We sell to freestyle pilots who fly through video goggles, crash often and repair at the field.
We need a five-inch quadcopter for them, supplied built but without battery or action camera: 12,000 a year, at a middle price.

1. Thrust: 16 N at full power from each rotor, and at least eight times the flying weight with battery.
2. Mass: no more than 520 g without battery and action camera.
3. Propellers: pilots must be able to fit common five-inch ones with a 5 mm bore and an M5 nut.
4. Size: with propellers on, it must lie flat in a bag compartment of 350 x 300 mm.
5. Battery: a six-cell pack (22.2 V, 25.2 V full) of 197 g with an XT60 plug, changed without tools and held at 10 g. The craft's plug must stand a 40 N pull.
6. Flight camera: 19 mm wide, with M2 holes in its sides. It must tilt from level to at least 40 degrees up, with no propeller in the middle 110 degrees of its view.
7. Action camera: 130 g, on the standard three-prong M5 hinge, carried at 10 g.
8. Crashes: motors and both ends of the body must be cushioned. A broken arm must be replaceable with hand tools and no soldering.
9. Electronics to carry: a video transmitter of 29 x 29 x 13 mm with M2 holes on a 20 mm square, a 2.4 GHz radio receiver, a satellite receiver of 12 x 17 mm, and lights visible from both sides. A USB-C plug must reach the flight controller with the body closed.
10. Surroundings: dry weather, grass and dust.
11. Our trade is small drones. Our shop can't cut carbon-fibre sheet, and our presses don't fill rigid plastic walls under 1 mm.

**Design reasoning**

## What the list asks of the structure

Four rotors give 4 x 16 = 64 N. At the mass limit the craft weighs 520 + 197 = 717 g, or 7.0 N, so eight times its weight is 56 N.

The load cases are:
- 16 N up at each rotor
- 20 N down on the battery's seat (197 g at 10 g)
- 13 N on the action camera's hinge
- 40 N aft on the battery plug

## Layout: view, repair and stiffness

| Choice | Option | Result |
|---|---|---|
| Rotor places | Square X, 223 mm diagonal | Propellers enter beyond the middle 92 degrees: fails |
| | **Front pair wide and set back** | 126 degrees clear |
| Frame | One plate with four arms | One broken arm scraps the plate |
| | **Separate arms between two plates** | Two screws an arm |
| Arm, 10 x 5 mm | Phenolic laminate, 7 GPa | Leaves no safe gap to the tail |
| | Aluminium | Stiff, but stays bent after a crash |
| | **G10 glass laminate, 20 GPa** | Clears the tail, springs back |

The front rotors stand at x ±94.5, y -59.5 and the rear ones at x ±82.5, y 77 (nose toward -y). The view is worst with the camera at 45 degrees, when the lens tip lies furthest back, at y -84. A propeller then begins 63 degrees to each side. Front and rear propellers pass 7.5 mm apart.

## Rear arms that clear the tail

The rear propellers pass 2.6 mm from the tail holder, so stiffness settles the arm's section. The free length to the main plate's edge is 92.6 mm.

- Second moment: 10 x 5³ / 12 = 104 mm⁴.
- Rise: 16 x 92.6³ / (3 x 20,000 x 104) = 2.0 mm.
- Slope: 16 x 92.6² / (2 x 20,000 x 104) = 0.033.
- The blade tip is 24.5 mm above the arm's middle, so it moves inward 24.5 x 0.033 = 0.8 mm.
- Screw play of 0.1 mm at two holes 20 mm apart can swing the rotor another 1.1 mm.

That leaves at least 0.7 mm, since neither movement points straight at the tail. Loaded blades also bend up toward the top plate's rear corners, 2.0 mm off in plan and 2.3 mm above the tips; that bend has to be worked out, and the corners cut back if it reaches them. On the same cautious sum, a 4 mm arm or one of phenolic leaves nothing.

Strength has more room. At the first screw hole, 6.8 mm of width remains: 16 x 100 / (6.8 x 5² / 6) = 56 MPa nominal, and G10 bears about 300 MPa in bending.

## Motors

Each rotor is driven directly. The winding gives 1,800 rpm/V, or 5.3 mN m an ampere, so 33 A gives 0.17 N m. Turning at 30,000 rpm takes 16.7 V plus 33 x 0.082 = 2.7 V of winding loss at an assumed 0.082 ohms, which 22.2 V covers while the battery sags less than 2.8 V. Shaft power is 0.17 x 3,142 = 534 W. An ideal 129.5 mm disc needs about 356 W for 16 N, so the propeller must be 67% efficient. That is demanding, more than most propellers this small reach, and goes to a thrust stand; if it falls short, blades or stator must change. Rated torque is 0.13 N m; full thrust is for bursts.

Between air gap and bell skirt there are 2.2 mm for magnet and steel. The magnets take 0.9 mm and the flux ring has a 1.28 mm wall. Half a pole is 2.16 mm wide, so at about 1 T the ring carries 2.16 / 1.28 = 1.7 T, close to saturation.

Two 684 bearings sit in the base. Thrust passes from the shaft screw through washer and O-ring to the lower bearing, which bears on a step. The ground 3.99 mm journal slides in by hand, so no press force passes through the balls. The M5 stud is 13.6 mm long, for a 7 mm hub and a 5.8 mm lock nut.

## Cameras in the nose

The flight camera hangs between two moulded cheeks on M2 screws, and ribs end its tilt at 0 and 45 degrees. It weighs 9 g; at 10 g and a 10 mm offset it turns with 9 N mm. A clamp of 50 N a side holds 2 x 50 x 0.15 x 2.6 = 39 N mm, enough even if the ABS creeps and half the clamp is lost.

The level lens reaches y -90.8, which is 2.6 mm further than a chin bumper with a plain 1.6 mm wall. So the bumper reaches to y -96, with 9.7 mm of TPU ahead of the bottom plate. Squeezed to half, it still ends 86.3 + 9.7 / 2 = 91.1 mm forward, 0.3 mm ahead of the lens.

The action camera's hinge stands above the propellers on a soft mount, held by four of the top plate's screws.

## A 22 mm bay for boards and wires

Speed controller and flight controller stack on grommets on a 20 mm square, with the transmitter behind. The flight controller's wires bend 20.6 mm above the main plate, which sets the 22 mm standoffs. Under 20 N the 2 mm top plate sags about 0.8 mm over its 89 mm span, and 1.4 mm is free over those wires. Under the rear strap only 0.1 mm is free over the battery leads, so there the strap presses lightly on their soft silicone. They need a sleeve against chafing, and must lie lower to make room for it; neither is in the model yet.

Motor leads lie under covers on the arms and enter through notches in the side panels. Only the 9 V plug has six ways, so a 5 V receiver's plug doesn't match it. The light leads have a loop, so a panel comes off before its plug is pulled.

## Pieces and how they are made

| Pieces | Material | Process and what it asks |
|---|---|---|
| Plates, arms | G10 laminate | Drilled and routed; flat, with rounded corners |
| Arm guards, bumpers, camera mount, tail holder | TPU | Injection moulded; draft |
| Propellers, side panels | PC | Injection moulded; no wall under 1 mm |
| Nose cheeks | ABS | Injection moulded, with slides |
| Thumb knob | ABS | Moulded over an M5 bolt |
| Motor bases, bells | Aluminium 7075-T6 | Turned, milled, anodised |
| Standoffs | Aluminium 6061-T6 | Turned, anodised |
| Flux rings | Mild steel S235 | Turned from tube, zinc plated |
| Shafts | Stainless steel 420 | Turned, hardened, ground |
| Lead covers | PVC | Sawn from extruded channel |
| Battery pad | Rubber | Pressed in a shut mould |
| Two controllers | FR4 | Etched, placed, reflowed |

At 12,000 a year moulds pay for the plastic pieces, while routing lets the plates go without tools of their own. Stators, magnets, bearings, flight camera, radios, antennas, straps and fasteners are bought.

## Building and repairing it

The main plate gets its press nuts and stack screws. Arms and bottom plate go on from below, then guards and motors. Boards, transmitter, standoffs, bumpers, tail and nose follow, then side panels, top plate, straps and mount. Propellers go on near the end.

To change an arm, undo the four motor screws, lift the motor on its leads and peel off the taped cover. Undo the arm's two screws, ease the others and draw it out. The rear right arm also has two cable ties to cut.

## Check against the brief

| Need | Verdict |
|---|---|
| 1 Thrust | 16 N to be tested; if reached, 64 N / 6.5 N = 9.9 times |
| 2 Mass | Estimate with glass laminate 465 g, 55 g under the limit but 45 g over the budget of 420 g; the boards are drawn bare, so their components have to be counted; to be weighed |
| 3 Propellers | Met for propellers up to 129.5 mm across with a hub up to 7 mm high: M5 stud |
| 4 Size | Met: 319 x 266 mm |
| 5 Battery | Tool-free change met by two straps; their hold and the 40 N pull to be tested |
| 6 Flight camera | Met: 0 to 45 degrees, 126 degrees clear |
| 7 Action camera | Hinge fits; its grip at 10 g to be tested |
| 8 Crashes | Motor cushions met, as the guards' horns reach past the bells and their skids 2.35 mm below the screw heads; solder-free arm change met; at the nose the chin bumper strikes first, 5.2 mm ahead of the level lens, and a drop test has to settle whether a crash squeezes it beyond half its depth, which would bare the lens and call for a longer bumper; at the tail the video antenna strikes first, on its flexible stalk, then the battery's plug, which the holder must be lengthened to cover, and the soft tail holder; crash life to be tested |
| 9 Electronics | Met for fit; a USB-C plug reaches the flight controller's socket through the opening in the left side panel; four lamps show through a window in each side panel; reception to be tested |
| 10 Dust | To be tested: the motors are open for cooling, with only shielded bearings |
| 11 Shop limits | No carbon: met. Walls: met, as the nose cheeks' rims step 0.5 mm toward the lens beside their standoff holes, which makes the webs there 1.2 mm; straight rims would leave 0.7 mm |
| Price | Not costed |

Trade-offs I accept, except that the heat of plug and speed controller stays open:
- G10 has about a third of carbon's stiffness, so the flight controller's filters need tuning on the first frames.
- Blunt blade edges cost some efficiency.
- Four motors at 33 A draw up to 132 A through a plug rated 60 A, so full power must stay short. The flight controller has to be set to cut the total back to 60 A after a burst, which shortens climbs at full thrust; a heat test of the plug has to set the burst's length. If that is too short for freestyle, the buyer has to allow a larger plug. The speed controller's heat needs testing.
- There is no fuse or switch; pulling the plug isolates the battery.
- The video antenna sits behind the tail, so the body shades it on the way home.

design.py (build123d, millimetres) builds the pieces and their assembly, and ends with product, the parts list, where each made piece names the folder of its shop programs. Its other words: bodies: what moves as one, the first standing still; joins: how the copies of a body hold; joints: a tree, each at 0 in the pose drawn; holds_by: the pair that keeps a setting, or hand, or load; stops: copies that meet at the end of a range; cables: drawn only; order: each copy with the way it comes from, and how far; show: about six seconds of the product at work; comes_out: pulls right out; in_place: wound, tied or threaded where it sits; yearly: how many are made in a year; spec: the ratings, loads, sizes and flows of such a product; drives: what moves each axis; tools: tool points with their payload; balances: it walks, flies, swims or balances. Part 1 of 3:

FILE: design.py
"""Five-inch FPV freestyle quadcopter on a deadcat frame. The nose points to -y, the craft's left is +x."""
import math

from build123d import *


# ---- Rotor axes: x, y, and the heading of the arm that carries it
FRONT_X, FRONT_Y, FRONT_SWEEP = 94.5, -59.5, -14
REAR_X, REAR_Y, REAR_SWEEP = 82.5, 77, 52
FRONT, REAR = (FRONT_X, FRONT_Y, FRONT_SWEEP), (REAR_X, REAR_Y, REAR_SWEEP)
ROTORS = {  # arm, side, turning (+1 anticlockwise from above), heading of the first blade
    "front left": (FRONT, 1, 1, 59),
    "front right": (FRONT, -1, -1, 24),
    "rear right": (REAR, -1, 1, 101),
    "rear left": (REAR, 1, -1, 30),
}

# ---- Layers of the frame
BOTTOM_Z, PLATE_T, ARM_T, TOP_T, BAY_H = 3, 3, 5, 2, 22
ARM_Z = BOTTOM_Z + PLATE_T
MAIN_Z = ARM_Z + ARM_T
DECK_Z = MAIN_Z + PLATE_T
TOP_Z = DECK_Z + BAY_H
ROOF_Z = TOP_Z + TOP_T
CORNER_R = 1.5
M2_CLEAR, M3_CLEAR, M5_CLEAR = 2.2, 3.2, 5.3
CLINCH_HOLE, CSK_D = 4.2, 6.8
SPOTFACE_D, SPOTFACE = 6.2, 0.5  # the arm screws reach right through their nuts

# ---- Standoffs, left side
NOSE_POST, FRONT_POST, MID_POST = (12.5, -81.3), (12.5, -45), (9.5, 44)
TAIL_POST = (12.2, 66)
POST_D, POST_EYE, POST_THREAD, POST_DRILLED = 5, 5.2, 7.5, 9

# ---- Arms: u runs outward from the rotor axis, v across
ARM_W, ARM_GAP = 10, 0.1
PAD_NECK = [(1.5, 9.6), (-5.7, 11), (-11.5, 5.8), (-18, ARM_W / 2)]
PAD_HORNS = [(12.6, 3), (15.8, 8), (11, 12.9)], [(12.6, 3), (12.2, 8), (9.3, 10.8)]  # the long one points forward on the front arms and aft on the rear ones
MOTOR_PCD, MOTOR_OPENING = 16, 7  # standard 16 mm foot of a 2207 motor
FRONT_SHOULDER = [(-64, ARM_W / 2), (-68, 8), (-110, 8), (-110, -10.5), (-78, -10.5), (-70, -ARM_W / 2)]
FRONT_BOLTS, REAR_BOLTS = [-92], [-100, -120]
COVER_END, FRONT_COVER_L, REAR_COVER_L = -18, 47, 62
COVER_OUT = [(4.6, 0), (4.6, 2.2), (3.6, 3.5)]
COVER_IN = [(3.2, 0), (3.2, 2.3)]
LEAD_D, LEAD_PITCH = 1.8, 2  # 20 AWG silicone
SLEEVE = (7, 6.8, 2.6)

# ---- Plates, left halves from nose to tail
BOTTOM_NOSE = [(0, -85.8), (2.8, -85.8), (8.1, -84.6), (12.9, -86.5), (17, -83.8), (17, -74)]
BOTTOM_HALF = BOTTOM_NOSE + [(13.3, -71), (13.3, -66.5), (15, -63), (15, -55), (19, -50.5), (27.5, -50), (31, -36.5), (17.5, -30), (17, -17), (34.5, 6), (25.5, 13.5), (11, -2), (0, -2)]
BOTTOM_WINDOWS = [[(0, -78), (5, -78), (8, -73), (8, -61), (4, -55), (0, -55)]]
MAIN_TAIL = [(17, 38), (17, 71), (13, 74.5), (0, 74.5)]
MAIN_HALF = [(0, -45), (5, -45), (8, -49.5), (20, -49.5), (22.5, -34), (19, -29), (19, -13), (29.5, 0), (21, 8.5), (18.5, 14), (18.5, 32)] + MAIN_TAIL
MAIN_WINDOWS = [[(0, -13), (4, -13), (4, -3), (8, 2), (8, 7), (0, 7)], [(0, 14), (3, 14), (7, 21), (7, 29), (3, 36), (0, 36)]]
TOP_HALF = [(0, -75), (5, -75), (8.7, -81), (9.5, -85.2), (15, -85), (16.4, -81), (16, -75), (14, -68), (14, -55), (16.4, -48), (16, -41), (14.3, -35),
            (14.3, 38), (17.3, 56), (16.4, 68), (14, 70.5), (9, 70.5), (6, 67), (0, 67)]
TOP_SLOT = [(1.7, -43), (6.4, -47), (6.4, -37.5), (1.7, -29.5)]
TOP_WINDOWS = [[(0, -66), (5, -66), (5, -52), (0, -43)], [(0, 49), (4, 49), (8, 56), (8, 62), (0, 62)]]
PAD_T, PAD_R, PAD_BORDER = 1.5, 1, 0.8
PAD_HALF = [(0, -31.5), (3.8, -31.5), (7.7, -36), (11.3, -33), (11.2, -25), (9.3, -22), (9.3, -16), (11, -13), (11, 36), (7, 39), (0, 39)]
GRIP_PITCH, GRIP_GROOVE, GRIP_DEPTH, GRIP_ANGLE = 1.5, 0.7, 0.4, 35  # slanted ribs, which keep the battery from sliding
PAD_FIELD, PAD_FIELD_Y, PAD_SUNK = (10, 13), -18, 0.6
PAD_DIMPLES, PAD_DIMPLE_AF, PAD_HOLE, PAD_HOLE_D = [(7.2, -27.5), (7, 32)], 3.6, (6, -7.5), 2.6

# ---- Guards and bumpers
GUARD_FLOOR, GUARD_TOP, GUARD_WAIST, GUARD_SOLE, GUARD_RECESS = 2, 9.5, 5.6, 2.4, 17.5
GUARD_CORNER_R, GUARD_TOP_R, GUARD_SOLE_R, GUARD_TUCK = 3.2, 1.3, 1.8, 0.9
GUARD_RAKE = 5  # the wall rises from the arm toward the horns
GUARD_FOOT = (11.2, 3.8, 9)  # place, length and width of the skid under it
GUARD_NECK = [(1.3, 11.8), (-6.5, 13.1), (-13.2, 7.1)]
GUARD_HORNS = [(14.9, 2), (18.7, 8.6), (11.8, 15.8)], [(14.9, 2), (14.3, 9.2), (10, 13.3)]
SPACER_D, SPACER_GRIP = 4.5, 0.1  # steel spacers through the guard's floor take the clamp of the motor screws
BUMPER_WALL, BUMPER_FLOOR, BUMPER_R, SEAT_PLAY = 1.6, 1.2, 1, 0.1

# ---- Motor, heights from its mounting face
BASE_D, BASE_T, BASE_NOTCH_R, BASE_NOTCH_AT = 23, 3, 4.5, 12
BOSS_D, BOSS_SHOULDER_D, BOSS_H, BOSS_STEP_D = 10.96, 12.2, 14.5, 7.5
BEARING_ID, BEARING_OD, BEARING_W, BEARING_RING = 4, 9, 4, (5.6, 6.2)  # standard 684 ball bearing
BALL_D, BALL_CIRCLE, BALL_PLAY = 1.3, 6.5, 0.02  # its row of balls is drawn as one bead of the outer ring
BEARING_SEAT = BEARING_OD - 0.01  # N7 seat
BEARING_Z = (2.2, BOSS_H - BEARING_W)
STATOR_D, STATOR_BORE, STATOR_H, STATOR_Z, TEETH, TOOTH_W, YOKE_D, SHOE_T, SLOT_W = 22, 11, 7, 5.6, 12, 1.8, 13.2, 0.7, 1.3
COIL_R, COIL_W, COIL_OVER, COIL_TURNS = (6.8, 10), (3.3, 4.8), 1.8, 5
MAGNETS, MAGNET_T, MAGNET_ARC, AIR_GAP = 14, 0.9, 22, 0.25
RING_H, RING_T, RING_Z = 9, 1.3, 4.6  # the ring carries the magnets' flux from pole to pole
MAGNET_R = STATOR_D / 2 + AIR_GAP
RING_ID = 2 * (MAGNET_R + MAGNET_T)
LEDGE_R = 11.6  # a comb jig spaces the magnets while their glue sets, and the bell's ledge stops them
PUTTY_ARC, PUTTY_H = 35, 0.7  # two dabs under the ring, set closer together until the rotor runs true
BELL_BORE = RING_ID + 2 * RING_T
RING_OD = BELL_BORE - 0.04  # room for the adhesive
BELL_D, BELL_Z, BELL_SHOULDER_R, BELL_TOP, BELL_CEILING, BELL_CEILING_D = 28.5, 3.6, 4.8, 18.2, 15.7, 21
SEAT_D, SEAT_Z, MOTOR_H = 11, 19.4, 33
WINDOWS, WINDOW_R, WINDOW_W, SPOKE_W, WINDOW_CORNER, WINDOW_CHAMFER = 6, (6.4, 11.9), 3.2, 0.9, 1, 0.25
SHAFT_D, SHAFT_FIT, SHAFT_Z, SHAFT_THREAD_Z = 5, 5.03, 1.4, 24
JOURNAL_D = BEARING_ID - 0.01  # a sliding fit, 4 f6, ground: the rotor goes into its bearings by hand, and collar, O-ring and shaft screw preload their inner rings
COLLAR_D, COLLAR_H, FLANGE_D = 5.6, 0.4, 7  # the collar bears on the inner ring only, the flange carries the bell
SHAFT_SCREW, SHAFT_TAPPED, SHAFT_DRILLED, WASHER_T = 2.5, 5.5, 7, 0.5
SHAFT_HOLLOW, HOLLOW_CHAMFER = 2.5, 0.2
HOLLOW_DEPTH = 8
LEAD_IN = 0.3
BELL_TURN, NUT_TURN = 40, 30

# ---- Propeller: radius, leading and trailing edge in plan, their heights, thickness
HUB_D, HUB_H, HUB_BORE, BLADES = 13, 7, 5.1, 3
CAMBER = 0.16
BLADE_EDGE = 1.1  # polycarbonate fills no wall under 1 mm, so edges and tips are no thinner
HUB_POCKET = (4.5, 1.6, 4.8)  # radius, width and depth of the three pockets under the hub
BLADE = [(3, 5.2, -5.2, 5.2, 1.3, 4.4), (6, 4.5, -4.7, 5.5, 1.1, 3.6), (10, 4.6, -4.8, 6, 0.9, 2.75), (16, 5.5, -5.6, 6.2, 0.8, 2.15), (25, 6.7, -6.1, 6.1, 0.7, 1.75),
         (35, 6.7, -5.8, 5.7, 0.8, 1.55), (45, 5.7, -5.1, 5, 1.2, 1.4), (54, 3.6, -4.3, 4.2, 1.8, 1.3),
         (59, 1.7, -4, 3.6, 2.1, 1.25), (62.5, -0.6, -4, 3.1, 2.3, 1.2), (64.6, -2.4, -4.3, 2.7, 2.4, 1.2)]
PROP_NUT_H, PROP_NUT_AF, PROP_NUT_FLANGE = 5.8, 8, 11.2

# ---- Flight camera and nose cheeks
PIVOT_Y, PIVOT_Z, CAMERA_TILT, TILT_MOST = -68, 18.5, 20, 45
CAMERA_W, CAMERA_BACK, CAMERA_FRONT, LENS_D, LENS_TIP = 19, 7.5, 6, 14, 22.8  # 19 mm micro camera
CAMERA_THREAD, LENS_DOME, LOCK_RING, LOCK_KNURLS, SHELL = 3.6, 3.4, (10, 11.6), 48, 1.2
CHEEK_X, CHEEK_FRONT, CHEEK_REAR = (9.2, 15, 17.3), -85.2, -50
CHEEK_TOP = TOP_Z - 0.2  # the standoffs take the screws' clamp, not the mouldings
FANG_ROOT, FANG_TIP, FANG_INNER_X = (11, 30), (-87.9, 17), 11.3  # heights between which it leaves the front face, and y, z of its tip
CHEEK_ROWS = [  # y, z round the rim, the widest line and the face
    [(CHEEK_FRONT + 0.2, z) for z in (ARM_Z, *FANG_ROOT, CHEEK_TOP)] + [(CHEEK_REAR - 0.2, CHEEK_TOP), (CHEEK_REAR - 0.2, 14), (-54.2, ARM_Z)],
    [(CHEEK_FRONT, z) for z in (ARM_Z, *FANG_ROOT, CHEEK_TOP)] + [(CHEEK_REAR, CHEEK_TOP), (CHEEK_REAR, 14), (-54, ARM_Z)],
    [(-83.4, 7.5), *((CHEEK_FRONT, z) for z in FANG_ROOT), (-83.4, 34.6), (CHEEK_REAR - 0.5, 34.6), (CHEEK_REAR - 0.5, 15), (-56, 10.5)]]
CHEEK_COLLAR = [(CHEEK_X[2], [(-86.1, 24.5), (-80.4, 24.5), (-80.4, 9), (-84, 9), (-87.7, 17)]), (18.5, [(-85.5, 21), (-80.7, 21), (-80.7, 13.5), (-85, 13.5), (-86.3, 17)])]
WELL_X = 15.2
CHEEK_SCOOPS = [  # x and outline of the floor, and the mouth's outline: a front and a rear bay, the pocket of the camera's screw, and the arch under it
    (15.6, [(-79, 26), (-74, 26), (-71.5, 38), (-79, 38)], [(-80, 22.3), (-73.6, 22.3), (-70.3, 38), (-80, 38)]),
    (15.6, [(-64.8, 28), (-61.4, 20.5), (-54, 20.5), (-54, 38), (-64.8, 38)], [(-65.8, 27.5), (-62, 18), (-53, 18), (-53, 38), (-65.8, 38)]),
    (WELL_X, [(-71, 16.6), (-68, 15.2), (-64.8, 16.6), (-65.6, 23), (-71, 28.5)], [(-71.4, 16.3), (-68, 14.6), (-64.3, 16.2), (-65.2, 23.2), (-71.4, 29.8)]),
    (13.6, [(-75.5, 3), (-69, 3), (-70.5, 4.6), (-75.5, 4.6)], [(-76.8, 2), (-61, 2), (-70.5, 14.3), (-76.8, 14.3)])]
LENS_RELIEF = [(CHEEK_X[0] - 1, 13), (10.3, 15), (10.3, 26), (CHEEK_X[0] - 1, 28)]  # x, z of the notch beside the lens
CHEEK_PEG, PEG_D = (12, -59), 2.4
PIVOT_BOSS_D, PIVOT_SEAT_X, PIVOT_WELL, PIVOT_WASHER_T = 8.4, 12.2, 5.3, 0.3
STOP_REACH, STOP_W = 6.5, 2  # two ribs, which stand on the plates, end the tilt both ways
STOP_EDGE = CAMERA_W / 2 * math.tan(math.radians(TILT_MOST / 2))

# ---- Side panels
PANEL_X, PANEL_FRONT, PANEL_REAR = (14.7, 17, 19), -49.8, 62
PANEL_TOP = TOP_Z - 0.3  # it slides between the plates
PANEL_KNEES = (-20, 0)  # between them the face rises from its low front to its full height
PANEL_ROWS = [
    [(PANEL_FRONT, DECK_Z), *((y, PANEL_TOP) for y in (PANEL_FRONT, *PANEL_KNEES, PANEL_REAR)), (PANEL_REAR, DECK_Z)],
    [(PANEL_FRONT + 0.1, DECK_Z), *((y, PANEL_TOP) for y in (PANEL_FRONT + 0.1, *PANEL_KNEES, PANEL_REAR - 1)), (PANEL_REAR - 1, DECK_Z)],
    [(PANEL_FRONT + 0.8, 15), (PANEL_FRONT + 0.8, 26), *zip(PANEL_KNEES, (26, 31.5)), (PANEL_REAR - 14, 31.5), (PANEL_REAR - 7, 15)]]
PANEL_SCOOPS = [  # a slanted band stands between the two
    (16.6, [(-22.5, 24), (1, 24), (7, 38), (-37.5, 38)], [(-24.3, 22.8), (2, 22.8), (8.5, 38), (-40.5, 38)]),
    (16.8, [(-47.2, 24), (-36, 24), (-43.8, 32), (-47.2, 32.6)], [(-47.8, 22.8), (-32.5, 22.8), (-43.2, 33.2), (-47.8, 33.8)])]
PANEL_FIN = [(18.4, -36.5, 21.8), (18.4, -28.3, 25.6), (18.4, -25.5, 15.2), (18.4, -32, 15.2), (22, -29.5, 16), (21.2, -33, 17.4)]  # it shields the front motor's leads
PANEL_RIDGE, RIDGE_H = [(38, 31), (46, 31), (52, 17), (44, 17)], 1.2
PANEL_VENTS, PANEL_VENT_W = [[(y, 16.8), (y - 2.5, 24.4)] for y in (17, 23, 29, 35)], 2.4
STRIP_SIZE, STRIP_Y, STRIP_Z, LIGHT_WINDOW = (5, 26, 0.6), 24.5, 28.1, (22, 2.6)  # the lamps stand in a window over the vents
LAMPS, LAMP_PITCH, LAMP_SIZE = 4, 6, (2, 2, 0.9)
USB_OPENING, USB_Z = (14, 6.6), 26.6  # clears a USB type C plug
LEAD_NOTCH_TOP = 21.5
LEAD_NOTCHES = [  # x, first and last y, and top: the front one follows its leads out under the fin
    [(14.2, -40.5, -26.5, LEAD_NOTCH_TOP), (19.2, -40.5, -31, LEAD_NOTCH_TOP), (23, -41.5, -35, 19.5)], [(14.2, -9, 10.5, LEAD_NOTCH_TOP), (23, -9, 10.5, LEAD_NOTCH_TOP)]]
STRAP_NOTCH_LEAD = (7, 1)  # how far each notch reaches ahead of its strap
STRAP_NOTCH_Z, CLIP_D, EYE_T = 33.4, 7.4, 2
CLIP_GAP, CLIP_LEAD_IN, CLIP_RAMP = POST_D - 0.4, 30, 1.2  # the eyes are open clips, whose tips slope away from the plates

# ---- Action camera mount: standard three-prong fitting, 3 mm prongs, 3.2 mm gaps, M5
HINGE_Y, HINGE_Z, PRONG_R, PRONG_T, PRONG_GAP, MOUNT_T = -64.4, 49.6, 7.5, 3, 3.2, 3
PRONG_X = 1.5 * PRONG_T + PRONG_GAP
PRONG_FOOT, MOUNT_CHEEK, NUT_POCKET, NUT_PROUD = (-73.6, -53.6), 0.4, 2.2, 1.7
MOUNT_X = PRONG_X + MOUNT_CHEEK
MOUNT_EYE_D, MOUNT_SEAT_D, MOUNT_EDGE_R, HINGE_SEAT_D, LEG_R, LEG_LEAN = 8.2, 7.3, 0.4, 11.6, 1.5, 12
MOUNT_BRIDGE = [(0, -74.5), (6, -74.5), (9.5, -80.5), (12.5, -80.5), (10, -64), (12.5, -46), (10, -46), (6.5, -50.8), (0, -50.8)]
MOUNT_LEG = [  # y, inner and outer flank, and height of the arch that sweeps from a front screw up to the outer prong and down to a rear screw
    (-80.5, 9, 16.4, 40.6), (-77, 7.8, 16.7, 42.4), (-73.5, 5.8, 15.2, 45), (-70, 5, 12.8, 47.6), (-66.5, 5, 11.9, 49), (-63, 5, 12, 49.3),
    (-59.5, 5, 13, 49), (-56, 5.2, 15, 47.4), (-52.5, 6, 16.8, 44.8), (-49, 7.6, 17.2, 42.4), (-45.5, 9, 16.4, 40.6)]
MOUNT_CORES, MOUNT_CORE_D = [(10.6, -73.5, 4.4), (8.4, -69, 5.6), (7.6, -64, 4.6), (8.3, -59, 6.2), (10.3, -54, 5.8)], 3.8  # x, y and depth of the holes that core each leg from below
KNOB_SHANK_D, KNOB_SHANK_L, KNOB_L, KNOB_EDGE_R = 10.6, 16, 27.4, 0.8
KNOB_LOBES, KNOB_VALLEY_R = 4, 6.7
KNOB_SWELL = (1, 0.78, 0.3, 0.07, 0, 0.07, 0.3, 0.78)  # from the crest of a lobe through a valley
KNOB_FLARE = [(KNOB_SHANK_L, 5.9), (17.5, 7), (19.5, 8.1), (22, 8.9), (25, 9.4), (KNOB_L + 0.5, 9.6)]  # height and radius over the lobes
KNOB_STEPS = [(10, 1.4), (7.6, 5)]  # the stepped hollow in its end: diameter and depth
KNOB_TURN, THUMB_BOLT_L, BOLT_SEAT, BOLT_AF, BOLT_HEAD = 52, 35, 17, 8, 3.5

# ---- Boards: standard 20 mm stack
STACK_Y, STACK_PITCH, STACK_HOLE, BOARD_R = -17, 20, 4, 2
ESC_SIZE, ESC_T, FC_SIZE, FC_T = (34, 50), 2, (30, 35.5), 1.6
FC_SHIFT = 1.75  # the flight controller reaches further behind its holes, for its sockets
STACK_NUT_H, GROMMET_D, GROMMET_FOOT, GROMMET_H = 1.5, 5.8, 1.7, 6.2
ESC_GROMMET_Z = DECK_Z + STACK_NUT_H
FC_GROMMET_Z = ESC_GROMMET_Z + GROMMET_H
ESC_Z, FC_Z = ESC_GROMMET_Z + GROMMET_FOOT, FC_GROMMET_Z + GROMMET_FOOT
PHASE_PAD_X, PHASE_PAD_Y = 15.4, (11, 15.75, 20.75)
BATTERY_PAD, BATTERY_LEAD_D = (4, 21.7), 4.2  # 12 AWG silicone
SOCKET_SIZE, SOCKET_WAYS, SOCKET_INSET = (10, 4.3, 2.9), 8, 0.8  # JST SH, 1 mm pitch
UPRIGHT_DEPTH, UPRIGHT_H, MATED_H = 2.9, 4.25, 6.3  # JST SH with top entry
USB_SOCKET = (8.94, 3.16, 7.3)  # USB type C: width, height and depth
FC_SOCKETS = {"transmitter": (1, 11, 6), "radio": (10.9, 16.5, 4), "satellite": (-10.9, 16.5, 4), "left light": (3.5, 16.5, 3), "right light": (-3.5, 16.5, 3)}  # x, y and ways; only the 9 V plug has six
WIRE_D, WIRE_PITCH, WIRE_BEND = 0.8, 0.85, 2.9  # 30 AWG silicone
VTX_Y, VTX_W, VTX_H, VTX_PITCH, VTX_THREAD = 25, 29, 13, 20, 4  # standard 20 mm M2 pattern

# ---- Tail
TAIL_FACE_Y, TAIL_END_Y, TAIL_STEP = 76, 80.5, (21, 11.4)  # the plug's face, and the step under it that holds the antennas
TAIL_ROWS = [(TAIL_POST[1], 16), (69.5, 15.4), (TAIL_FACE_Y, 10.8)]
TAIL_ROOM_W, TAIL_WALL_Y, EYE_D = 17, 73.5, 7.6
XT60_W, XT60_H, XT60_L, XT60_PITCH, XT60_CUP = 15.8, 8, 16, 7.2, 4  # standard XT60
XT60_FLANGE, XT60_SCREWS = (27, 2), 20.5  # panel-mounting XT60E-M
PLUG_NUT_AF, PLUG_NUT_H, PLUG_NUT_Y, PLUG_SLOT = 4, 1.2, 72.5, 2.8  # two square M2 nuts lie in slots behind the plug's wall
XT60_Y, XT60_Z = TAIL_FACE_Y + XT60_FLANGE[1], 30.3
XT60_TURN = 180  # its square side, plus, lies on the left with the red lead
DIPOLE_Y, DIPOLE_Z, DIPOLE_L, DIPOLE_D, DIPOLE_TIP, STEM_D = 78, 22.3, 70, 1.8, (3.4, 7.5), 3.4
VIDEO_ANTENNA, STEM_L = (-7, 17.4), 6
VIDEO_HEAD, VIDEO_HEAD_Y, VIDEO_HEAD_Z, STALK_BOSS = (10, 12), 95, 7.8, (6.4, 5)  # the head stands upright on its stalk, behind the frame and away from the radio's antenna
CAP_D, CAP_L, CAP_Y, CAP_LEGS = 12.5, 20, 53.5, 5  # it lies across the bay, its vent toward the free room on the left
RX_SIZE, RX_Y = (16, 10, 3), 68
COAX_D, COAX_BEND, COAX_SOCKET = 1.1, 3.8, (-3, 64)  # the radio antenna's lead, and x, y of its socket on the receiver

# ---- Satellite receiver on the rear right arm
GPS_U, GPS_W, GPS_L, GPS_H, GPS_PATCH_H, GPS_TIES = -62, 12, 17, 2, 4, (2, -8.5)
TIE_W, TIE_T = 1.8, 0.7

# ---- Straps: x, z along the middle, from the sewn eye to the free end
STRAP_W, STRAP_T, BUCKLE_WIRE = 15, 1.4, 1.8
STITCH, STITCH_PITCH, SEAM_INSET = (2.6, 0.5, 0.2), 3.6, 1.8  # length, width and height of a stitch
STRAP_Z = TOP_Z - STRAP_T / 2
STRAP_Y = (-27, 20)
BUCKLE_BARS = (((25, 57), (30, 46)), ((37, 41.5), (29.5, 48.5)))
STRAP_UNDER = [(14, STRAP_Z), (-14, STRAP_Z)]
STRAP_TAILS = ([(23.3, 55.8), (21.5, 50), (19.7, 42), (17.5, 36.6)], [(36.5, 39.6), (31, 38), (23, 36)])
STRAP_LOOPS = (
    [(-18.5, 35.6), (-21.3, 39), (-19, 44.5), (-8.5, 54), (5, 63), (15, 66), (25, 64.8), (29.8, 58.5), (28.7, 52.5), (25.8, 46.5), (27.5, 42), (32.5, 42.3), (36, 50), (37, 63),
     (33.5, 74), (25, 80), (12, 78.5), (-4, 68), (-18, 52), (-29.5, 34)],
    [(-18.5, 36.3), (-22, 41), (-23.5, 49), (-18, 59), (-5.5, 66.5), (6.5, 66.5), (17, 60.5), (23.5, 51), (27, 46), (30.5, 45.2), (32.8, 48), (31.5, 55.5), (23.5, 66), (12, 73),
     (0, 73.3), (-15, 66), (-31, 57), (-50, 52)])

UP = (Align.CENTER, Align.CENTER, Align.MIN)
DOWN = (Align.CENTER, Align.CENTER, Align.MAX)
DRAFT = math.tan(math.radians(1))


# ======== Outlines and places
def corners(points):
    """The points at which an outline really turns."""
    points = [p for p, q in zip(points, points[1:] + points[:1]) if p != q]
    turn = lambda a, b, c: (b[0] - a[0]) * (c[1] - b[1]) - (b[1] - a[1]) * (c[0] - b[0])
    return [b for a, b, c in zip(points[-1:] + points, points, points[1:] + points[:1]) if abs(turn(a, b, c)) > 1e-6]


def anticlockwise(points):
    area = sum(a[0] * b[1] - b[0] * a[1] for a, b in zip(points, points[1:] + points[:1]))
    return points if area > 0 else points[::-1]


def both_sides(half):
    """An outline from its +x half."""
    return anticlockwise(corners(half + [(-x, y) for x, y in reversed(half)]))


def grown(points, by):
    """An outline moved outward, with mitred corners."""
    points, out = anticlockwise(points), []
    for a, b, c in zip(points[-1:] + points, points, points[1:] + points[:1]):
        m, n = ((Vector(*q) - Vector(*p)).normalized().cross(Vector(0, 0, 1)) for p, q in ((a, b), (b, c)))
        shift = (m + n) * (by / (1 + m.dot(n)))
        out.append((b[0] + shift.X, b[1] + shift.Y))
    return out


def pair(*points):
    return [(side * x, y) for x, y in points for side in (1, -1)]


def square(pitch, y):
    return pair((pitch / 2, y - pitch / 2), (pitch / 2, y + pitch / 2))


def on_arm(arm, u, v=0, side=1):
    """x, y of a point that is given along and across an arm."""
    x, y, sweep = arm
    c, s = math.cos(math.radians(sweep)), math.sin(math.radians(sweep))
    return side * (x + u * c - v * s), y + u * s + v * c


def arm_place(arm, side, z):
    x, y, sweep = arm
    return Location((side * x, y, z), (0, 0, sweep if side > 0 else 180 - sweep))


def arm_frame(arm):
    """Takes the frame's x, y into a left arm's u, v."""
    return arm_place(arm, 1, 0).inverse()


def outline(points, radius=0):
    face = Face(Wire.make_polygon(anticlockwise(points)))
    return face.fillet_2d(radius, face.vertices()) if radius else face


def faceted(plane, *rows):
    """A solid with straight flanks through outlines, each given with its height over the plane."""
    return Solid.make_loft([Wire.make_polygon([plane.from_local_coords((a, b, h)) for a, b in anticlockwise(points)]) for h, points in rows], ruled=True)


def drafted(plane, points, start, end, lean):
    """An outline at start that grows by lean a side until end."""
    return faceted(plane, (start, points), (end, grown(points, lean)))


def slot_outline(ends, width):
    (a, b), (c, d) = ends
    return [(a - width / 2, b), (a + width / 2, b), (c + width / 2, d), (c - width / 2, d)]


def box_outline(width, height, x=0, y=0):
    return [(x + a * width / 2, y + b * height / 2) for a, b in ((-1, -1), (1, -1), (1, 1), (-1, 1))]


def hexagon(flats, x=0, y=0):
    r = flats / math.sqrt(3)
    return [(x + r * math.cos(k * math.pi / 3), y + r * math.sin(k * math.pi / 3)) for k in range(6)]


def turned(points):
    """The half section of a round piece, r and z."""
    return Face(Wire.make_polygon([(r, 0, z) for r, z in points]))


ACROSS = Plane(origin=(0, 0, 0), x_dir=(1, 0, 0), z_dir=(0, -1, 0))  # x and z; heights run toward the nose
CLINCH_NUTS = [on_arm(arm, u, 0, side) for arm, bolts in ((FRONT, FRONT_BOLTS), (REAR, REAR_BOLTS)) for u in bolts for side in (1, -1)]
STACK_HOLES, VTX_HOLES = square(STACK_PITCH, STACK_Y), square(VTX_PITCH, VTX_Y)
MOTOR_HOLES = square(MOTOR_PCD / math.sqrt(2), 0)
PLUG_HOLES = pair((XT60_SCREWS / 2, XT60_Z))


def make_bottom_plate():
    with BuildPart() as plate:
        with BuildSketch():
            add(outline(both_sides(BOTTOM_HALF), CORNER_R))
            for window in BOTTOM_WINDOWS:
                add(outline(both_sides(window), CORNER_R), mode=Mode.SUBTRACT)
            with Locations(*pair(NOSE_POST, FRONT_POST), *CLINCH_NUTS):
                Circle(M3_CLEAR / 2, mode=Mode.SUBTRACT)
            with Locations(*pair(CHEEK_PEG)):
                Circle(PEG_D / 2 + SEAT_PLAY, mode=Mode.SUBTRACT)
        extrude(amount=PLATE_T)
        with Locations(*CLINCH_NUTS):
            Cylinder(SPOTFACE_D / 2, SPOTFACE, align=UP, mode=Mode.SUBTRACT)
    return plate.part


def make_main_plate():
    with BuildPart() as plate:
        with BuildSketch():
            add(outline(both_sides(MAIN_HALF), CORNER_R))
            for window in MAIN_WINDOWS:
                add(outline(both_sides(window), CORNER_R), mode=Mode.SUBTRACT)
            for places, d in ((pair(FRONT_POST, MID_POST, TAIL_POST) + STACK_HOLES, M3_CLEAR), (CLINCH_NUTS, CLINCH_HOLE), (VTX_HOLES, M2_CLEAR)):
                with Locations(*places):
                    Circle(d / 2, mode=Mode.SUBTRACT)
        extrude(amount=PLATE_T)
        with Locations(*STACK_HOLES):  # the stack screws lie flush under the plate
            Cone(CSK_D / 2, M3_CLEAR / 2, (CSK_D - M3_CLEAR) / 2, align=UP, mode=Mode.SUBTRACT)
    return plate.part


def make_top_plate():
    with BuildPart() as plate:
        with BuildSketch():
            add(outline(both_sides(TOP_HALF), CORNER_R))
            for window in (TOP_SLOT, [(-x, y) for x, y in TOP_SLOT], *map(both_sides, TOP_WINDOWS)):
                add(outline(window, CORNER_R), mode=Mode.SUBTRACT)
            with Locations(*pair(NOSE_POST, FRONT_POST, MID_POST, TAIL_POST)):
                Circle(M3_CLEAR / 2, mode=Mode.SUBTRACT)
        extrude(amount=TOP_T)
    return plate.part


def horned(horns, neck, hand):
    """The end of an arm, from one edge round to the other; the long horn lies toward hand x v."""
    upper, lower = (horn + neck for horn in horns[::hand])
    return [(u, -v) for u, v in lower[::-1]] + upper


def make_arm(arm, hand, root, bolts, neighbour=None):
    """The roots butt on the centre line and against each other; turned over, an arm serves the other side."""
    with BuildPart() as part:
        with BuildSketch() as plan:
            Polygon(*anticlockwise(horned(PAD_HORNS, PAD_NECK, hand) + root), align=None)
            with Locations(arm_frame(arm)):
                add(outline(box_outline(100, 300, ARM_GAP - 50)), mode=Mode.SUBTRACT)
            if neighbour:
                with Locations(arm_frame(arm)):
                    add(outline(grown(neighbour, ARM_GAP)), mode=Mode.SUBTRACT)
            fillet(plan.vertices(), CORNER_R)
            Circle(MOTOR_OPENING / 2, mode=Mode.SUBTRACT)
            with Locations(*MOTOR_HOLES, *bolts):
                Circle(M3_CLEAR / 2, mode=Mode.SUBTRACT)
        extrude(amount=ARM_T)
    return part.part


def make_front_arm():
    post = (arm_frame(FRONT) * Pos(*FRONT_POST)).position
    return make_arm(FRONT, -1, FRONT_SHOULDER, [(post.X, post.Y), *((u, 0) for u in FRONT_BOLTS)])


def make_rear_arm():
    root = [(-145, ARM_W / 2), (-145, -ARM_W / 2)]
    return make_arm(REAR, 1, root, [(u, 0) for u in REAR_BOLTS], [on_arm(FRONT, u, v) for u, v in FRONT_SHOULDER])


def make_standoff(length):
    r, core = POST_D / 2, 1.25
    with BuildPart() as post:
        revolve(turned([(0, 0), (r - LEAD_IN, 0), (r, LEAD_IN), (r, length - LEAD_IN), (r - LEAD_IN, length), (0, length)]), axis=Axis.Z)
        for end in (Location((0, 0, 0)), Location((0, 0, length), (180, 0, 0))):
            with Locations(end):
                Cylinder(1.5, POST_THREAD, align=UP, mode=Mode.SUBTRACT)  # M3
                Cylinder(core, POST_DRILLED, align=UP, mode=Mode.SUBTRACT)
    return post.part


def make_long_standoff():
    return make_standoff(TOP_Z - ARM_Z)


def make_short_standoff():
    return make_standoff(BAY_H)


COVER_SECTION = anticlockwise(COVER_OUT + [(-v, z) for v, z in COVER_OUT[::-1] + COVER_IN] + COVER_IN[::-1])


def make_cover(length):
    with BuildPart() as cover:
        with BuildSketch(Plane.YZ):
            Polygon(*COVER_SECTION, align=None)
        extrude(amount=-length)
    return cover.part


def make_front_cover():
    return make_cover(FRONT_COVER_L)


def make_rear_cover():
    return make_cover(REAR_COVER_L)


def make_battery_pad():
    plan, top = both_sides(PAD_HALF), Plane.XY.offset(PAD_T)
    recesses = [box_outline(*PAD_FIELD, 0, PAD_FIELD_Y), *(hexagon(PAD_DIMPLE_AF, *place) for place in pair(*PAD_DIMPLES))]
    length = max(y for _, y in plan) - min(y for _, y in plan)
    with BuildPart() as pad:
        with BuildSketch():
            add(outline(plan, PAD_R))
            with Locations(*pair(PAD_HOLE)):
                Circle(PAD_HOLE_D / 2, mode=Mode.SUBTRACT)
        extrude(amount=PAD_T)
        with BuildSketch(top):
            add([outline(recess, PAD_R) for recess in recesses])
        extrude(amount=-PAD_SUNK, mode=Mode.SUBTRACT)
        with BuildSketch(top, mode=Mode.PRIVATE) as grooves:
            with Locations(Rot(0, 0, GRIP_ANGLE)):
                with GridLocations(1, GRIP_PITCH, 1, round(length / GRIP_PITCH)):
                    Rectangle(length, GRIP_GROOVE)
            add(outline(grown(plan, -PAD_BORDER)), mode=Mode.INTERSECT)
            add([outline(grown(recess, PAD_BORDER), PAD_R + PAD_BORDER) for recess in recesses], mode=Mode.SUBTRACT)
            with Locations(*pair(PAD_HOLE)):
                Circle(PAD_HOLE_D / 2 + PAD_BORDER, mode=Mode.SUBTRACT)
        extrude([groove for groove in grooves.sketch.faces() if groove.area > GRIP_GROOVE], amount=-GRIP_DEPTH, mode=Mode.SUBTRACT)
    return pad.part


# ======== Guards and bumpers
def guard_seat():
    """The room for the arm's motor pad."""
    return drafted(Plane.XY, grown(horned(PAD_HORNS, PAD_NECK + [(-24, ARM_W / 2)], 1), SEAT_PLAY), ARM_Z, MAIN_Z + 1, 0.1)


def make_arm_guard():
    """For the front right and the rear left arm."""
    rim, floor = horned(GUARD_HORNS, GUARD_NECK, 1), ARM_Z - GUARD_FLOOR
    with BuildPart() as guard:
        for z, inset in ((GUARD_SOLE, GUARD_TUCK), (GUARD_WAIST, 0), (MAIN_Z + 1, 0.2)):
            with BuildSketch(Plane.XY.offset(z)):
                add(outline(grown(rim, -inset), GUARD_CORNER_R))
        loft(ruled=True)
        split(bisect_by=Plane.XY.offset(GUARD_TOP).rotated((0, -GUARD_RAKE, 0)), keep=Keep.BOTTOM)
        fillet(guard.faces().sort_by(SortBy.AREA)[-1].edges(), GUARD_TOP_R)
        fillet(guard.edges().group_by(Axis.Z)[0], GUARD_SOLE_R)
        add(drafted(Plane.XY, box_outline(*GUARD_FOOT[1:], GUARD_FOOT[0]), floor, 0, -0.9))
        add(guard_seat(), mode=Mode.SUBTRACT)
        with BuildSketch(Plane.XY.offset(floor)):  # recess for the screw heads
            RectangleRounded(GUARD_RECESS, GUARD_RECESS, 3.1)
        extrude(amount=-floor, taper=-1.5, mode=Mode.SUBTRACT)
        with BuildSketch(Plane.XY.offset(floor)):
            Circle(MOTOR_OPENING / 2)
            with Locations(*MOTOR_HOLES):
                Circle((SPACER_D - SPACER_GRIP) / 2)
        extrude(amount=GUARD_FLOOR, mode=Mode.SUBTRACT)
    return guard.part


def make_mirrored_guard():
    """For the front left and the rear right arm."""
    with BuildPart() as guard:
        add(mirror(make_arm_guard(), Plane.XZ, mode=Mode.PRIVATE))
    return guard.part


def bumper_seat(half, open_end):
    """The room for the plate's end, which comes in from open_end."""
    edge = [(half[-1][0], open_end), (0, open_end)]
    return drafted(Plane.XY, grown(both_sides(half + edge), SEAT_PLAY), 0, PLATE_T + 1, 0.1)


def make_bumper(half, open_end, posts, shape=None):
    """A shoe over the end of a plate, whose underside is z = 0; a shape of its own lets it reach further than the plate."""
    rim = grown(both_sides((shape or half) + [(0, half[-1][1])]), BUMPER_WALL)
    with BuildPart() as bumper:
        for z, inset in ((-BUMPER_FLOOR, 0.6), (0, 0.1), (PLATE_T, 0)):
            with BuildSketch(Plane.XY.offset(z)):
                add(outline(grown(rim, -inset), BUMPER_R))
        loft(ruled=True)
        add(bumper_seat(half, open_end), mode=Mode.SUBTRACT)
        with Locations(*pair(*posts)):
            Cylinder(M3_CLEAR / 2, BUMPER_FLOOR, align=DOWN, mode=Mode.SUBTRACT)
    return bumper.part


CHIN = (BOTTOM_NOSE[:-1] + [(BOTTOM_NOSE[-1][0], -76)], -65)
CHIN_SHAPE = [(0, -94.4), (10, -94.4)] + CHIN[0][-2:]  # ahead of the level lens, even when squeezed to half
SKID = (MAIN_TAIL[:0:-1] + [(MAIN_TAIL[0][0], 41)], 30)


def make_chin_bumper():
    return make_bumper(*CHIN, [NOSE_POST], CHIN_SHAPE)


def make_tail_bumper():
    return make_bumper(*SKID, [MID_POST, TAIL_POST])


# ======== Motor
def make_motor_base():
    """The boss's bores are the seats of two 684 bearings."""
    seat, step, boss = BEARING_SEAT / 2, BOSS_STEP_D / 2, BOSS_D / 2
    low, high = BEARING_Z[0] + BEARING_W, BEARING_Z[1]
    with BuildPart() as base:
        revolve(turned([(seat + LEAD_IN, 0), (BASE_D / 2, 0), (BASE_D / 2, BASE_T), (BOSS_SHOULDER_D / 2, BASE_T), (BOSS_SHOULDER_D / 2, STATOR_Z), (boss, STATOR_Z),
                    (boss, BOSS_H - LEAD_IN), (boss - LEAD_IN, BOSS_H), (seat + LEAD_IN, BOSS_H), (seat, BOSS_H - LEAD_IN), (seat, high), (step, high), (step, low),
                    (seat, low), (seat, LEAD_IN)]), axis=Axis.Z)
        with PolarLocations(BASE_NOTCH_AT, 4):  # air for the windings, and the way out for the leads
            Cylinder(BASE_NOTCH_R, BASE_T, align=UP, mode=Mode.SUBTRACT)
        with Locations(*MOTOR_HOLES):
            Cylinder(1.5, BASE_T, align=UP, mode=Mode.SUBTRACT)  # M3
    return base.part


def bell_windows():
    """A small and a large window; six such pairs go round."""
    inner, outer = WINDOW_R
    half = math.pi / WINDOWS
    apex = (WINDOW_W / 2 + SPOKE_W) / math.sin(half)
    with BuildSketch() as small:
        with Locations(((inner + outer) / 2, 0)):
            RectangleRounded(outer - inner, WINDOW_W, WINDOW_CORNER + 0.2)
    with BuildSketch() as large:
        Polygon((apex, 0), (apex + outer, -outer * math.tan(half)), (apex + outer, outer * math.tan(half)), align=None)
        Circle(outer, mode=Mode.INTERSECT)
        fillet(large.vertices(), WINDOW_CORNER)
    return small.sketch, large.sketch.rotate(Axis.Z, 180 / WINDOWS)


def dome_height(r):
    """The bell's top, outside the propeller's seat."""
    over = min(max(r - (BELL_D / 2 - BELL_SHOULDER_R), 0), BELL_SHOULDER_R)
    return BELL_TOP - BELL_SHOULDER_R + math.sqrt(BELL_SHOULDER_R ** 2 - over ** 2)


def on_window_rim(edge):
    points = [(math.hypot(p.X, p.Y), p.Z) for p in (edge @ 0, edge @ 0.5, edge @ 1)]
    shoulder = all(math.isclose(r, BELL_D / 2 - BELL_SHOULDER_R, abs_tol=0.001) for r, _ in points)
    return not shoulder and all(abs(z - dome_height(r)) < 0.01 and SHAFT_D / 2 + LEAD_IN < r < WINDOW_R[1] + WINDOW_CHAMFER for r, z in points)


def make_bell():
    r, bore, ledge, windows = BELL_D / 2, BELL_BORE / 2, RING_Z + RING_H, bell_windows()
    sunk = BELL_TOP - 2 * WINDOW_CHAMFER
    with BuildPart() as bell:
        with BuildSketch(Plane.XZ):
            with BuildLine():
                Polyline((r, BELL_TOP - BELL_SHOULDER_R), (r, BELL_Z + 0.2), (r - 0.2, BELL_Z), (bore + LEAD_IN, BELL_Z), (bore, BELL_Z + LEAD_IN), (bore, ledge), (LEDGE_R, ledge),
                         (BELL_CEILING_D / 2, BELL_CEILING), (SHAFT_D / 2 + LEAD_IN, BELL_CEILING), (SHAFT_D / 2, BELL_CEILING + LEAD_IN), (SHAFT_D / 2, BELL_TOP),
                         (r - BELL_SHOULDER_R, BELL_TOP))
                RadiusArc((r - BELL_SHOULDER_R, BELL_TOP), (r, BELL_TOP - BELL_SHOULDER_R), BELL_SHOULDER_R)
            make_face()
        revolve(axis=Axis.Z)
        with BuildSketch(Plane.XY.offset(ledge)) as openings:
            with PolarLocations(0, WINDOWS):
                add(windows)
        extrude(amount=SEAT_Z - ledge, mode=Mode.SUBTRACT)
        chamfer(bell.edges().filter_by(on_window_rim), WINDOW_CHAMFER)
        revolve(turned([(SHAFT_D / 2, sunk), (SEAT_D / 2 + SEAT_Z - sunk, sunk), (SEAT_D / 2, SEAT_Z), (SHAFT_D / 2, SEAT_Z)]), axis=Axis.Z)  # the propeller's seat
        extrude(openings.sketch, amount=SEAT_Z - ledge, mode=Mode.SUBTRACT)
    return bell.part


def make_flux_ring():
    return make_ring(RING_ID, RING_OD, RING_H)


def make_arc_piece(inner, outer, high, angle):
    with BuildPart() as piece:
        revolve(turned([(inner, 0), (outer, 0), (outer, high), (inner, high)]), axis=Axis.Z, revolution_arc=angle)
    return piece.part


def make_magnet():
    return make_arc_piece(MAGNET_R, RING_ID / 2, RING_H, MAGNET_ARC)


def make_putty():
    return make_arc_piece(RING_ID / 2, RING_OD / 2, PUTTY_H, PUTTY_ARC)


def make_shaft():
    """The top is the standard M5 propeller stud."""
    journal, stud, fit, hollow = JOURNAL_D / 2, SHAFT_D / 2, SHAFT_FIT / 2, SHAFT_HOLLOW / 2
    with BuildPart() as shaft:
        revolve(turned([(0, SHAFT_Z), (journal - 0.2, SHAFT_Z), (journal, SHAFT_Z + 0.2), (journal, BOSS_H), (COLLAR_D / 2, BOSS_H), (COLLAR_D / 2, BOSS_H + COLLAR_H),
                    (FLANGE_D / 2, BOSS_H + COLLAR_H), (FLANGE_D / 2, BELL_CEILING), (fit, BELL_CEILING),
                    (fit, SEAT_Z - 0.2), (stud, SEAT_Z), (stud, MOTOR_H - 0.6), (stud - 0.6, MOTOR_H), (hollow + HOLLOW_CHAMFER, MOTOR_H),
                    (hollow, MOTOR_H - HOLLOW_CHAMFER), (hollow, MOTOR_H - HOLLOW_DEPTH), (0, MOTOR_H - HOLLOW_DEPTH - 0.6 * hollow)]), axis=Axis.Z)
        with Locations((0, 0, SHAFT_Z)):
            Cylinder(SHAFT_SCREW / 2, SHAFT_TAPPED, align=UP, mode=Mode.SUBTRACT)
            Cylinder((SHAFT_SCREW - 0.45) / 2, SHAFT_DRILLED, align=UP, mode=Mode.SUBTRACT)
    return shaft.part


def make_stator_core():
    with BuildPart() as core:
        with BuildSketch():
            Circle(STATOR_D / 2)
            Circle(STATOR_D / 2 - SHOE_T, mode=Mode.SUBTRACT)
            with PolarLocations(STATOR_D / 2, TEETH, 180 / TEETH):
                Rectangle(3 * SHOE_T, SLOT_W, mode=Mode.SUBTRACT)
            with PolarLocations(0, TEETH):
                Rectangle(STATOR_D / 2 - SHOE_T / 2, TOOTH_W, align=(Align.MIN, Align.CENTER))
            Circle(YOKE_D / 2)
            Circle(STATOR_BORE / 2, mode=Mode.SUBTRACT)
        extrude(amount=STATOR_H)
    return core.part

def make_windings():
    """Twelve coils, joined by their links under the stack."""
    pitch = (COIL_R[1] - COIL_R[0]) / COIL_TURNS
    with BuildPart() as coil:
        for k in range(COIL_TURNS):
            wide = COIL_W[0] + (COIL_W[1] - COIL_W[0]) * k / (COIL_TURNS - 1)
            over = COIL_OVER - 0.25 * abs(k - 3)
            with BuildSketch(Plane.YZ.offset(COIL_R[0] + k * pitch)):
                with Locations((0, STATOR_H / 2)):
                    RectangleRounded(wide, STATOR_H + 2 * over, over)
                    Rectangle(TOOTH_W, STATOR_H, mode=Mode.SUBTRACT)
            extrude(amount=pitch)
    with BuildPart() as windings:
        with PolarLocations(0, TEETH):
            add(coil.part)
        with BuildSketch(Plane.XY.offset(-0.3)):
            Circle(COIL_R[0] + 0.4)
            Circle(COIL_R[0] - 0.4, mode=Mode.SUBTRACT)
        extrude(amount=-0.6)
    return windings.part


def make_ring(bore, outside, width):
    with BuildPart() as ring:
        Cylinder(outside / 2, width, align=UP)
        Cylinder(bore / 2, width, align=UP, mode=Mode.SUBTRACT)
    return ring.part


def make_outer_ring():
    with BuildPart() as ring:
        add(make_ring(BEARING_RING[1], BEARING_OD, BEARING_W))
        with Locations((0, 0, BEARING_W / 2)):
            Torus(BALL_CIRCLE / 2, BALL_D / 2)
    return ring.part


def make_inner_ring():
    """The balls run in its groove and hold it both ways."""
    with BuildPart() as ring:
        add(make_ring(BEARING_ID, BEARING_RING[0], BEARING_W))
        with Locations((0, 0, BEARING_W / 2)):
            Torus(BALL_CIRCLE / 2, BALL_D / 2 + BALL_PLAY, mode=Mode.SUBTRACT)
    return ring.part


def make_o_ring():
    with BuildPart() as ring:
        Torus(BEARING_ID / 2 + 0.5, 0.5)
    return ring.part


# ======== Propellers
def blade_line(row, hand, share, lift=0):
    """A point of a blade's cambered middle line, share of the way from the leading edge, raised by lift."""
    r, lead, trail, high, low, thick = row
    camber = CAMBER * (lead - trail) * share * (1 - share)
    return Vector(r, hand * (lead + (trail - lead) * share), high + (low - high) * share + camber + lift)


def blade_section(row, hand):
    """An aerofoil, thickest at a third of the chord, with round edges."""
    shares, swell = (0, 0.12, 0.33, 0.65, 1), (0, 0.68, 1, 0.6, 0)
    r, lead, trail, high, low, thick = row
    edges = [BLADE_EDGE * math.hypot(1, (high - low) / (lead - trail) + CAMBER * (2 * s - 1)) for s in shares]
    upper, lower = ([blade_line(row, hand, s, way * (edge + f * (thick - edge)) / 2) for s, f, edge in zip(shares, swell, edges)] for way in (1, -1))
    nose, tail = (Edge.make_three_point_arc(upper[k], (upper[k] + lower[k]) / 2 + Vector(0, way * hand * BLADE_EDGE / 3), lower[k]) for k, way in ((0, 1), (-1, -1)))
    return Wire([Edge.make_spline(upper, parameters=shares), tail, Edge.make_spline(lower, parameters=shares), nose])


def make_propeller(hand):
    blade = Solid.make_loft([blade_section(row, hand) for row in BLADE])
    with BuildPart() as propeller:
        Cone(HUB_D / 2 + HUB_H * DRAFT, HUB_D / 2, HUB_H, align=UP)
        fillet(propeller.edges().group_by(Axis.Z)[-1], 0.6)
        with PolarLocations(0, BLADES):
            add(blade)
        Cone(HUB_BORE / 2 + 0.6 * HUB_H * DRAFT, HUB_BORE / 2, HUB_H, align=UP, mode=Mode.SUBTRACT)  # standard 5 mm propeller bore
        radius, wide, deep = HUB_POCKET
        with BuildSketch():
            with PolarLocations(0, BLADES):
                SlotArc(Edge.make_circle(radius, start_angle=30, end_angle=90), wide)
        extrude(amount=deep, taper=1, mode=Mode.SUBTRACT)
    return propeller.part


def make_anticlockwise_propeller():
    return make_propeller(1)


def make_clockwise_propeller():
    return make_propeller(-1)


# ======== Nose cheeks and side panels, left ones; the right ones are their mirrors
def scoops(table, face, wall=0):
    """The hollows that are pressed into a shell's face; with a wall, the bulges that they raise inside it."""
    return [faceted(Plane.YZ, (x - wall, grown(floor, wall / 2)), (face - wall, grown(mouth, 0.8 * wall)), (face + 0.5, grown(mouth, 0.8 * wall + 0.1))) for x, floor, mouth in table]


def cheek_room():
    front = CHEEK_FRONT + 0.1 + SHELL
    rim = [(front, ARM_Z + SHELL), (front, CHEEK_TOP - SHELL), (CHEEK_REAR - 1.4, CHEEK_TOP - SHELL), (CHEEK_REAR - 1.4, 14.2), (-55, ARM_Z + SHELL)]
    face = [(front + 1, 8.4), (front + 1, 33.8), (CHEEK_REAR - 1.7, 33.8), (CHEEK_REAR - 1.7, 15), (-56.5, 11)]
    room = faceted(Plane.YZ, (CHEEK_X[0] - 1, rim), (CHEEK_X[1] - 0.7, grown(rim, -0.12)), (CHEEK_X[2] - SHELL, face))
    return room.cut(*scoops(CHEEK_SCOOPS, CHEEK_X[2], SHELL))


def pivot_well():
    return Solid.make_cone(PIVOT_WELL / 2, PIVOT_WELL / 2 + 0.1, WELL_X + 0.3 - PIVOT_SEAT_X, Plane.YZ.shift_origin((0, PIVOT_Y, PIVOT_Z)).offset(PIVOT_SEAT_X))


def make_left_cheek():
    face = CHEEK_X[2]
    pivot = Plane.YZ.shift_origin((0, PIVOT_Y, PIVOT_Z))
    with BuildPart() as cheek:
        add(faceted(Plane.YZ, *zip(CHEEK_X, CHEEK_ROWS)))
        ConvexPolyhedron([(face, *FANG_TIP), (FANG_INNER_X, CHEEK_FRONT + 0.3, FANG_TIP[1]), *((face, CHEEK_FRONT + back, z) for z in FANG_ROOT for back in (0, 1))])
        add(faceted(Plane.YZ, *CHEEK_COLLAR))
        with Locations((*NOSE_POST, ARM_Z)):  # the room leaves only its ends, which widen the rims beside the standoff's hole
            Box(POST_EYE / 2 + SHELL, 4, CHEEK_TOP - ARM_Z, align=(Align.MAX, Align.CENTER, Align.MIN))
        add(cheek_room(), mode=Mode.SUBTRACT)
        with Locations(pivot.offset(CAMERA_W / 2)):  # bears on the camera's side
            Cone(PIVOT_BOSS_D / 2 - 0.3, PIVOT_BOSS_D / 2, face - 0.5 - CAMERA_W / 2, align=UP)
            Cylinder(M2_CLEAR / 2, face, align=UP, mode=Mode.SUBTRACT)
        edge, wide = PIVOT_Y - STOP_EDGE, STOP_W
        lug = [(edge - wide, ARM_Z), (edge, ARM_Z), (edge, PIVOT_Z - CAMERA_W / 2), (edge - wide, PIVOT_Z - CAMERA_W / 2)]
        root = [(y + 0.2 * a, z + 0.2 * b) for (y, z), (a, b) in zip(lug, ((-1, 0), (1, 0), (1, 1), (-1, 1)))]
        add(faceted(Plane.YZ, (STOP_REACH, lug), (CAMERA_W / 2 - 1.5, lug), (CHEEK_X[1] - 0.3, root)))
        edge, low = PIVOT_Y + STOP_EDGE, PIVOT_Z + CAMERA_W / 2
        lug = lambda swell: [(edge - swell, low - swell), (edge + wide + swell, low - swell), (edge + wide + swell, CHEEK_TOP), (edge - swell, CHEEK_TOP)]
        add(faceted(Plane.YZ, (STOP_REACH, lug(0)), (CAMERA_W / 2 - 1.5, lug(0)), (CHEEK_X[1] - 0.1, lug(0.13))))
        for hollow in (*scoops(CHEEK_SCOOPS, face), pivot_well()):
            add(hollow, mode=Mode.SUBTRACT)
        add(drafted(ACROSS, LENS_RELIEF, -CHEEK_FRONT - 2, 1 - CHEEK_FRONT, 0), mode=Mode.SUBTRACT)
        with Locations(NOSE_POST):
            Cylinder(POST_EYE / 2, TOP_Z, align=UP, mode=Mode.SUBTRACT)
        with Locations((*CHEEK_PEG, ARM_Z)):
            Cone(PEG_D / 2 - 0.1, PEG_D / 2, PLATE_T - 1, align=DOWN)
    return cheek.part


def make_right_cheek():
    with BuildPart() as cheek:
        add(mirror(make_left_cheek(), Plane.YZ, mode=Mode.PRIVATE))
    return cheek.part


def panel_room():
    room = faceted(Plane.YZ, (PANEL_X[0] - 1, grown(PANEL_ROWS[0], -SHELL + 0.05)), (PANEL_X[1] - 1, grown(PANEL_ROWS[1], -SHELL)), (PANEL_X[2] - SHELL, grown(PANEL_ROWS[2], -0.7)))
    return room.cut(*scoops(PANEL_SCOOPS, PANEL_X[2], SHELL))


def panel_notches():
    """The ways for the motor leads below and for the straps above."""
    below = [faceted(Plane.YZ, *((x, [(a - 1.5, DECK_Z - 1), (b + 1.5, DECK_Z - 1), (b, top), (a, top)]) for x, a, b, top in rows)) for rows in LEAD_NOTCHES]
    above = [[(y - lead, STRAP_NOTCH_Z), (y + STRAP_W + 1, STRAP_NOTCH_Z), (y + STRAP_W + 3, TOP_Z + 1), (y - lead - 2, TOP_Z + 1)] for y, lead in zip(STRAP_Y, STRAP_NOTCH_LEAD)]
    return below, [drafted(Plane.YZ, notch, PANEL_X[0] - 0.5, PANEL_X[2] + 3, 0) for notch in above]


def panel_eye(x, y, z, way, root):
    """An eye that lies on the height z and thickens, the given way, toward its root in the wall."""
    r = CLIP_D / 2
    rows = [(x - r, 0.42 * r, CLIP_RAMP, -0.2), (x - 0.42 * r, r - 0.1, 0, -0.15), (PANEL_X[1] - 0.2, r + 0.05, 0, 0), (root[0], r + 0.1, root[1], 0.05)]
    return faceted(Plane.YZ, *((at, [(y - w, z + way * a), (y + w, z + way * a), (y + w, z + way * (EYE_T + b)), (y - w, z + way * (EYE_T + b))]) for at, w, a, b in rows))


def clip_mouth(x, y):
    """The way for a standoff into its eye, from the middle of the craft."""
    pinch = x - math.sqrt(POST_EYE ** 2 - CLIP_GAP ** 2) / 2
    flare = CLIP_GAP / 2 + EYE_T * math.tan(math.radians(CLIP_LEAD_IN))
    return drafted(Plane.XY, [(pinch, y - CLIP_GAP / 2), (pinch, y + CLIP_GAP / 2), (pinch - EYE_T, y + flare), (x - CLIP_D / 2 - 0.1, y + flare), (x - CLIP_D / 2 - 0.1, y - flare), (pinch - EYE_T, y - flare)], DECK_Z, TOP_Z, 0)


def make_left_panel():
    face = PANEL_X[2]
    with BuildPart() as panel:
        add(faceted(Plane.YZ, *zip(PANEL_X, PANEL_ROWS)))
        add(drafted(Plane.YZ, PANEL_RIDGE, face, face + RIDGE_H, -RIDGE_H))
        add(panel_room(), mode=Mode.SUBTRACT)
        for post in (FRONT_POST, MID_POST):  # the panel pulls off two standoffs sideways
            add(panel_eye(*post, DECK_Z, 1, (face - 0.8, 1)))
            add(panel_eye(*post, PANEL_TOP, -1, (PANEL_X[1] + 0.2, 1.2)))
            add(clip_mouth(*post), mode=Mode.SUBTRACT)
        with Locations(FRONT_POST, MID_POST):
            Cylinder(POST_EYE / 2, TOP_Z, align=UP, mode=Mode.SUBTRACT)
        add(scoops(PANEL_SCOOPS, face), mode=Mode.SUBTRACT)
        ConvexPolyhedron(PANEL_FIN)
        for notches in panel_notches():
            add(notches, mode=Mode.SUBTRACT)
        with BuildSketch(Plane.YZ.offset(PANEL_X[0])):
            with Locations((STACK_Y, USB_Z)):
                SlotOverall(*USB_OPENING)
        extrude(amount=face - PANEL_X[0], taper=-2, mode=Mode.SUBTRACT)
        for vent in PANEL_VENTS:
            add(drafted(Plane.YZ, slot_outline(vent, PANEL_VENT_W), face - 2, face + 1, 0.2), mode=Mode.SUBTRACT)
        add(drafted(Plane.YZ, box_outline(*LIGHT_WINDOW, STRIP_Y, STRIP_Z), face - 2, face + 1, 0.2), mode=Mode.SUBTRACT)
    return panel.part


def make_right_panel():
    with BuildPart() as panel:
        add(mirror(make_left_panel(), Plane.YZ, mode=Mode.PRIVATE))
    return panel.part


# ======== Action camera mount
def leg_section(y, inner, outer, top):
    """A leg cut across: leaning flanks and a round back."""
    low = ROOF_Z - 1
    lean = (top - low) * math.tan(math.radians(LEG_LEAN))
    face = outline([(inner, low), (outer, low), (outer - lean, top), (inner + lean / 8, top)])
    return ACROSS.offset(-y) * face.fillet_2d(LEG_R, face.vertices().sort_by(Axis.Y)[-2:]).outer_wire()


def mount_cores():
    return [Solid.make_cone(MOUNT_CORE_D / 2, MOUNT_CORE_D / 2 - 0.3, deep, Plane((side * x, y, ROOF_Z))) for x, y, deep in MOUNT_CORES for side in (1, -1)]
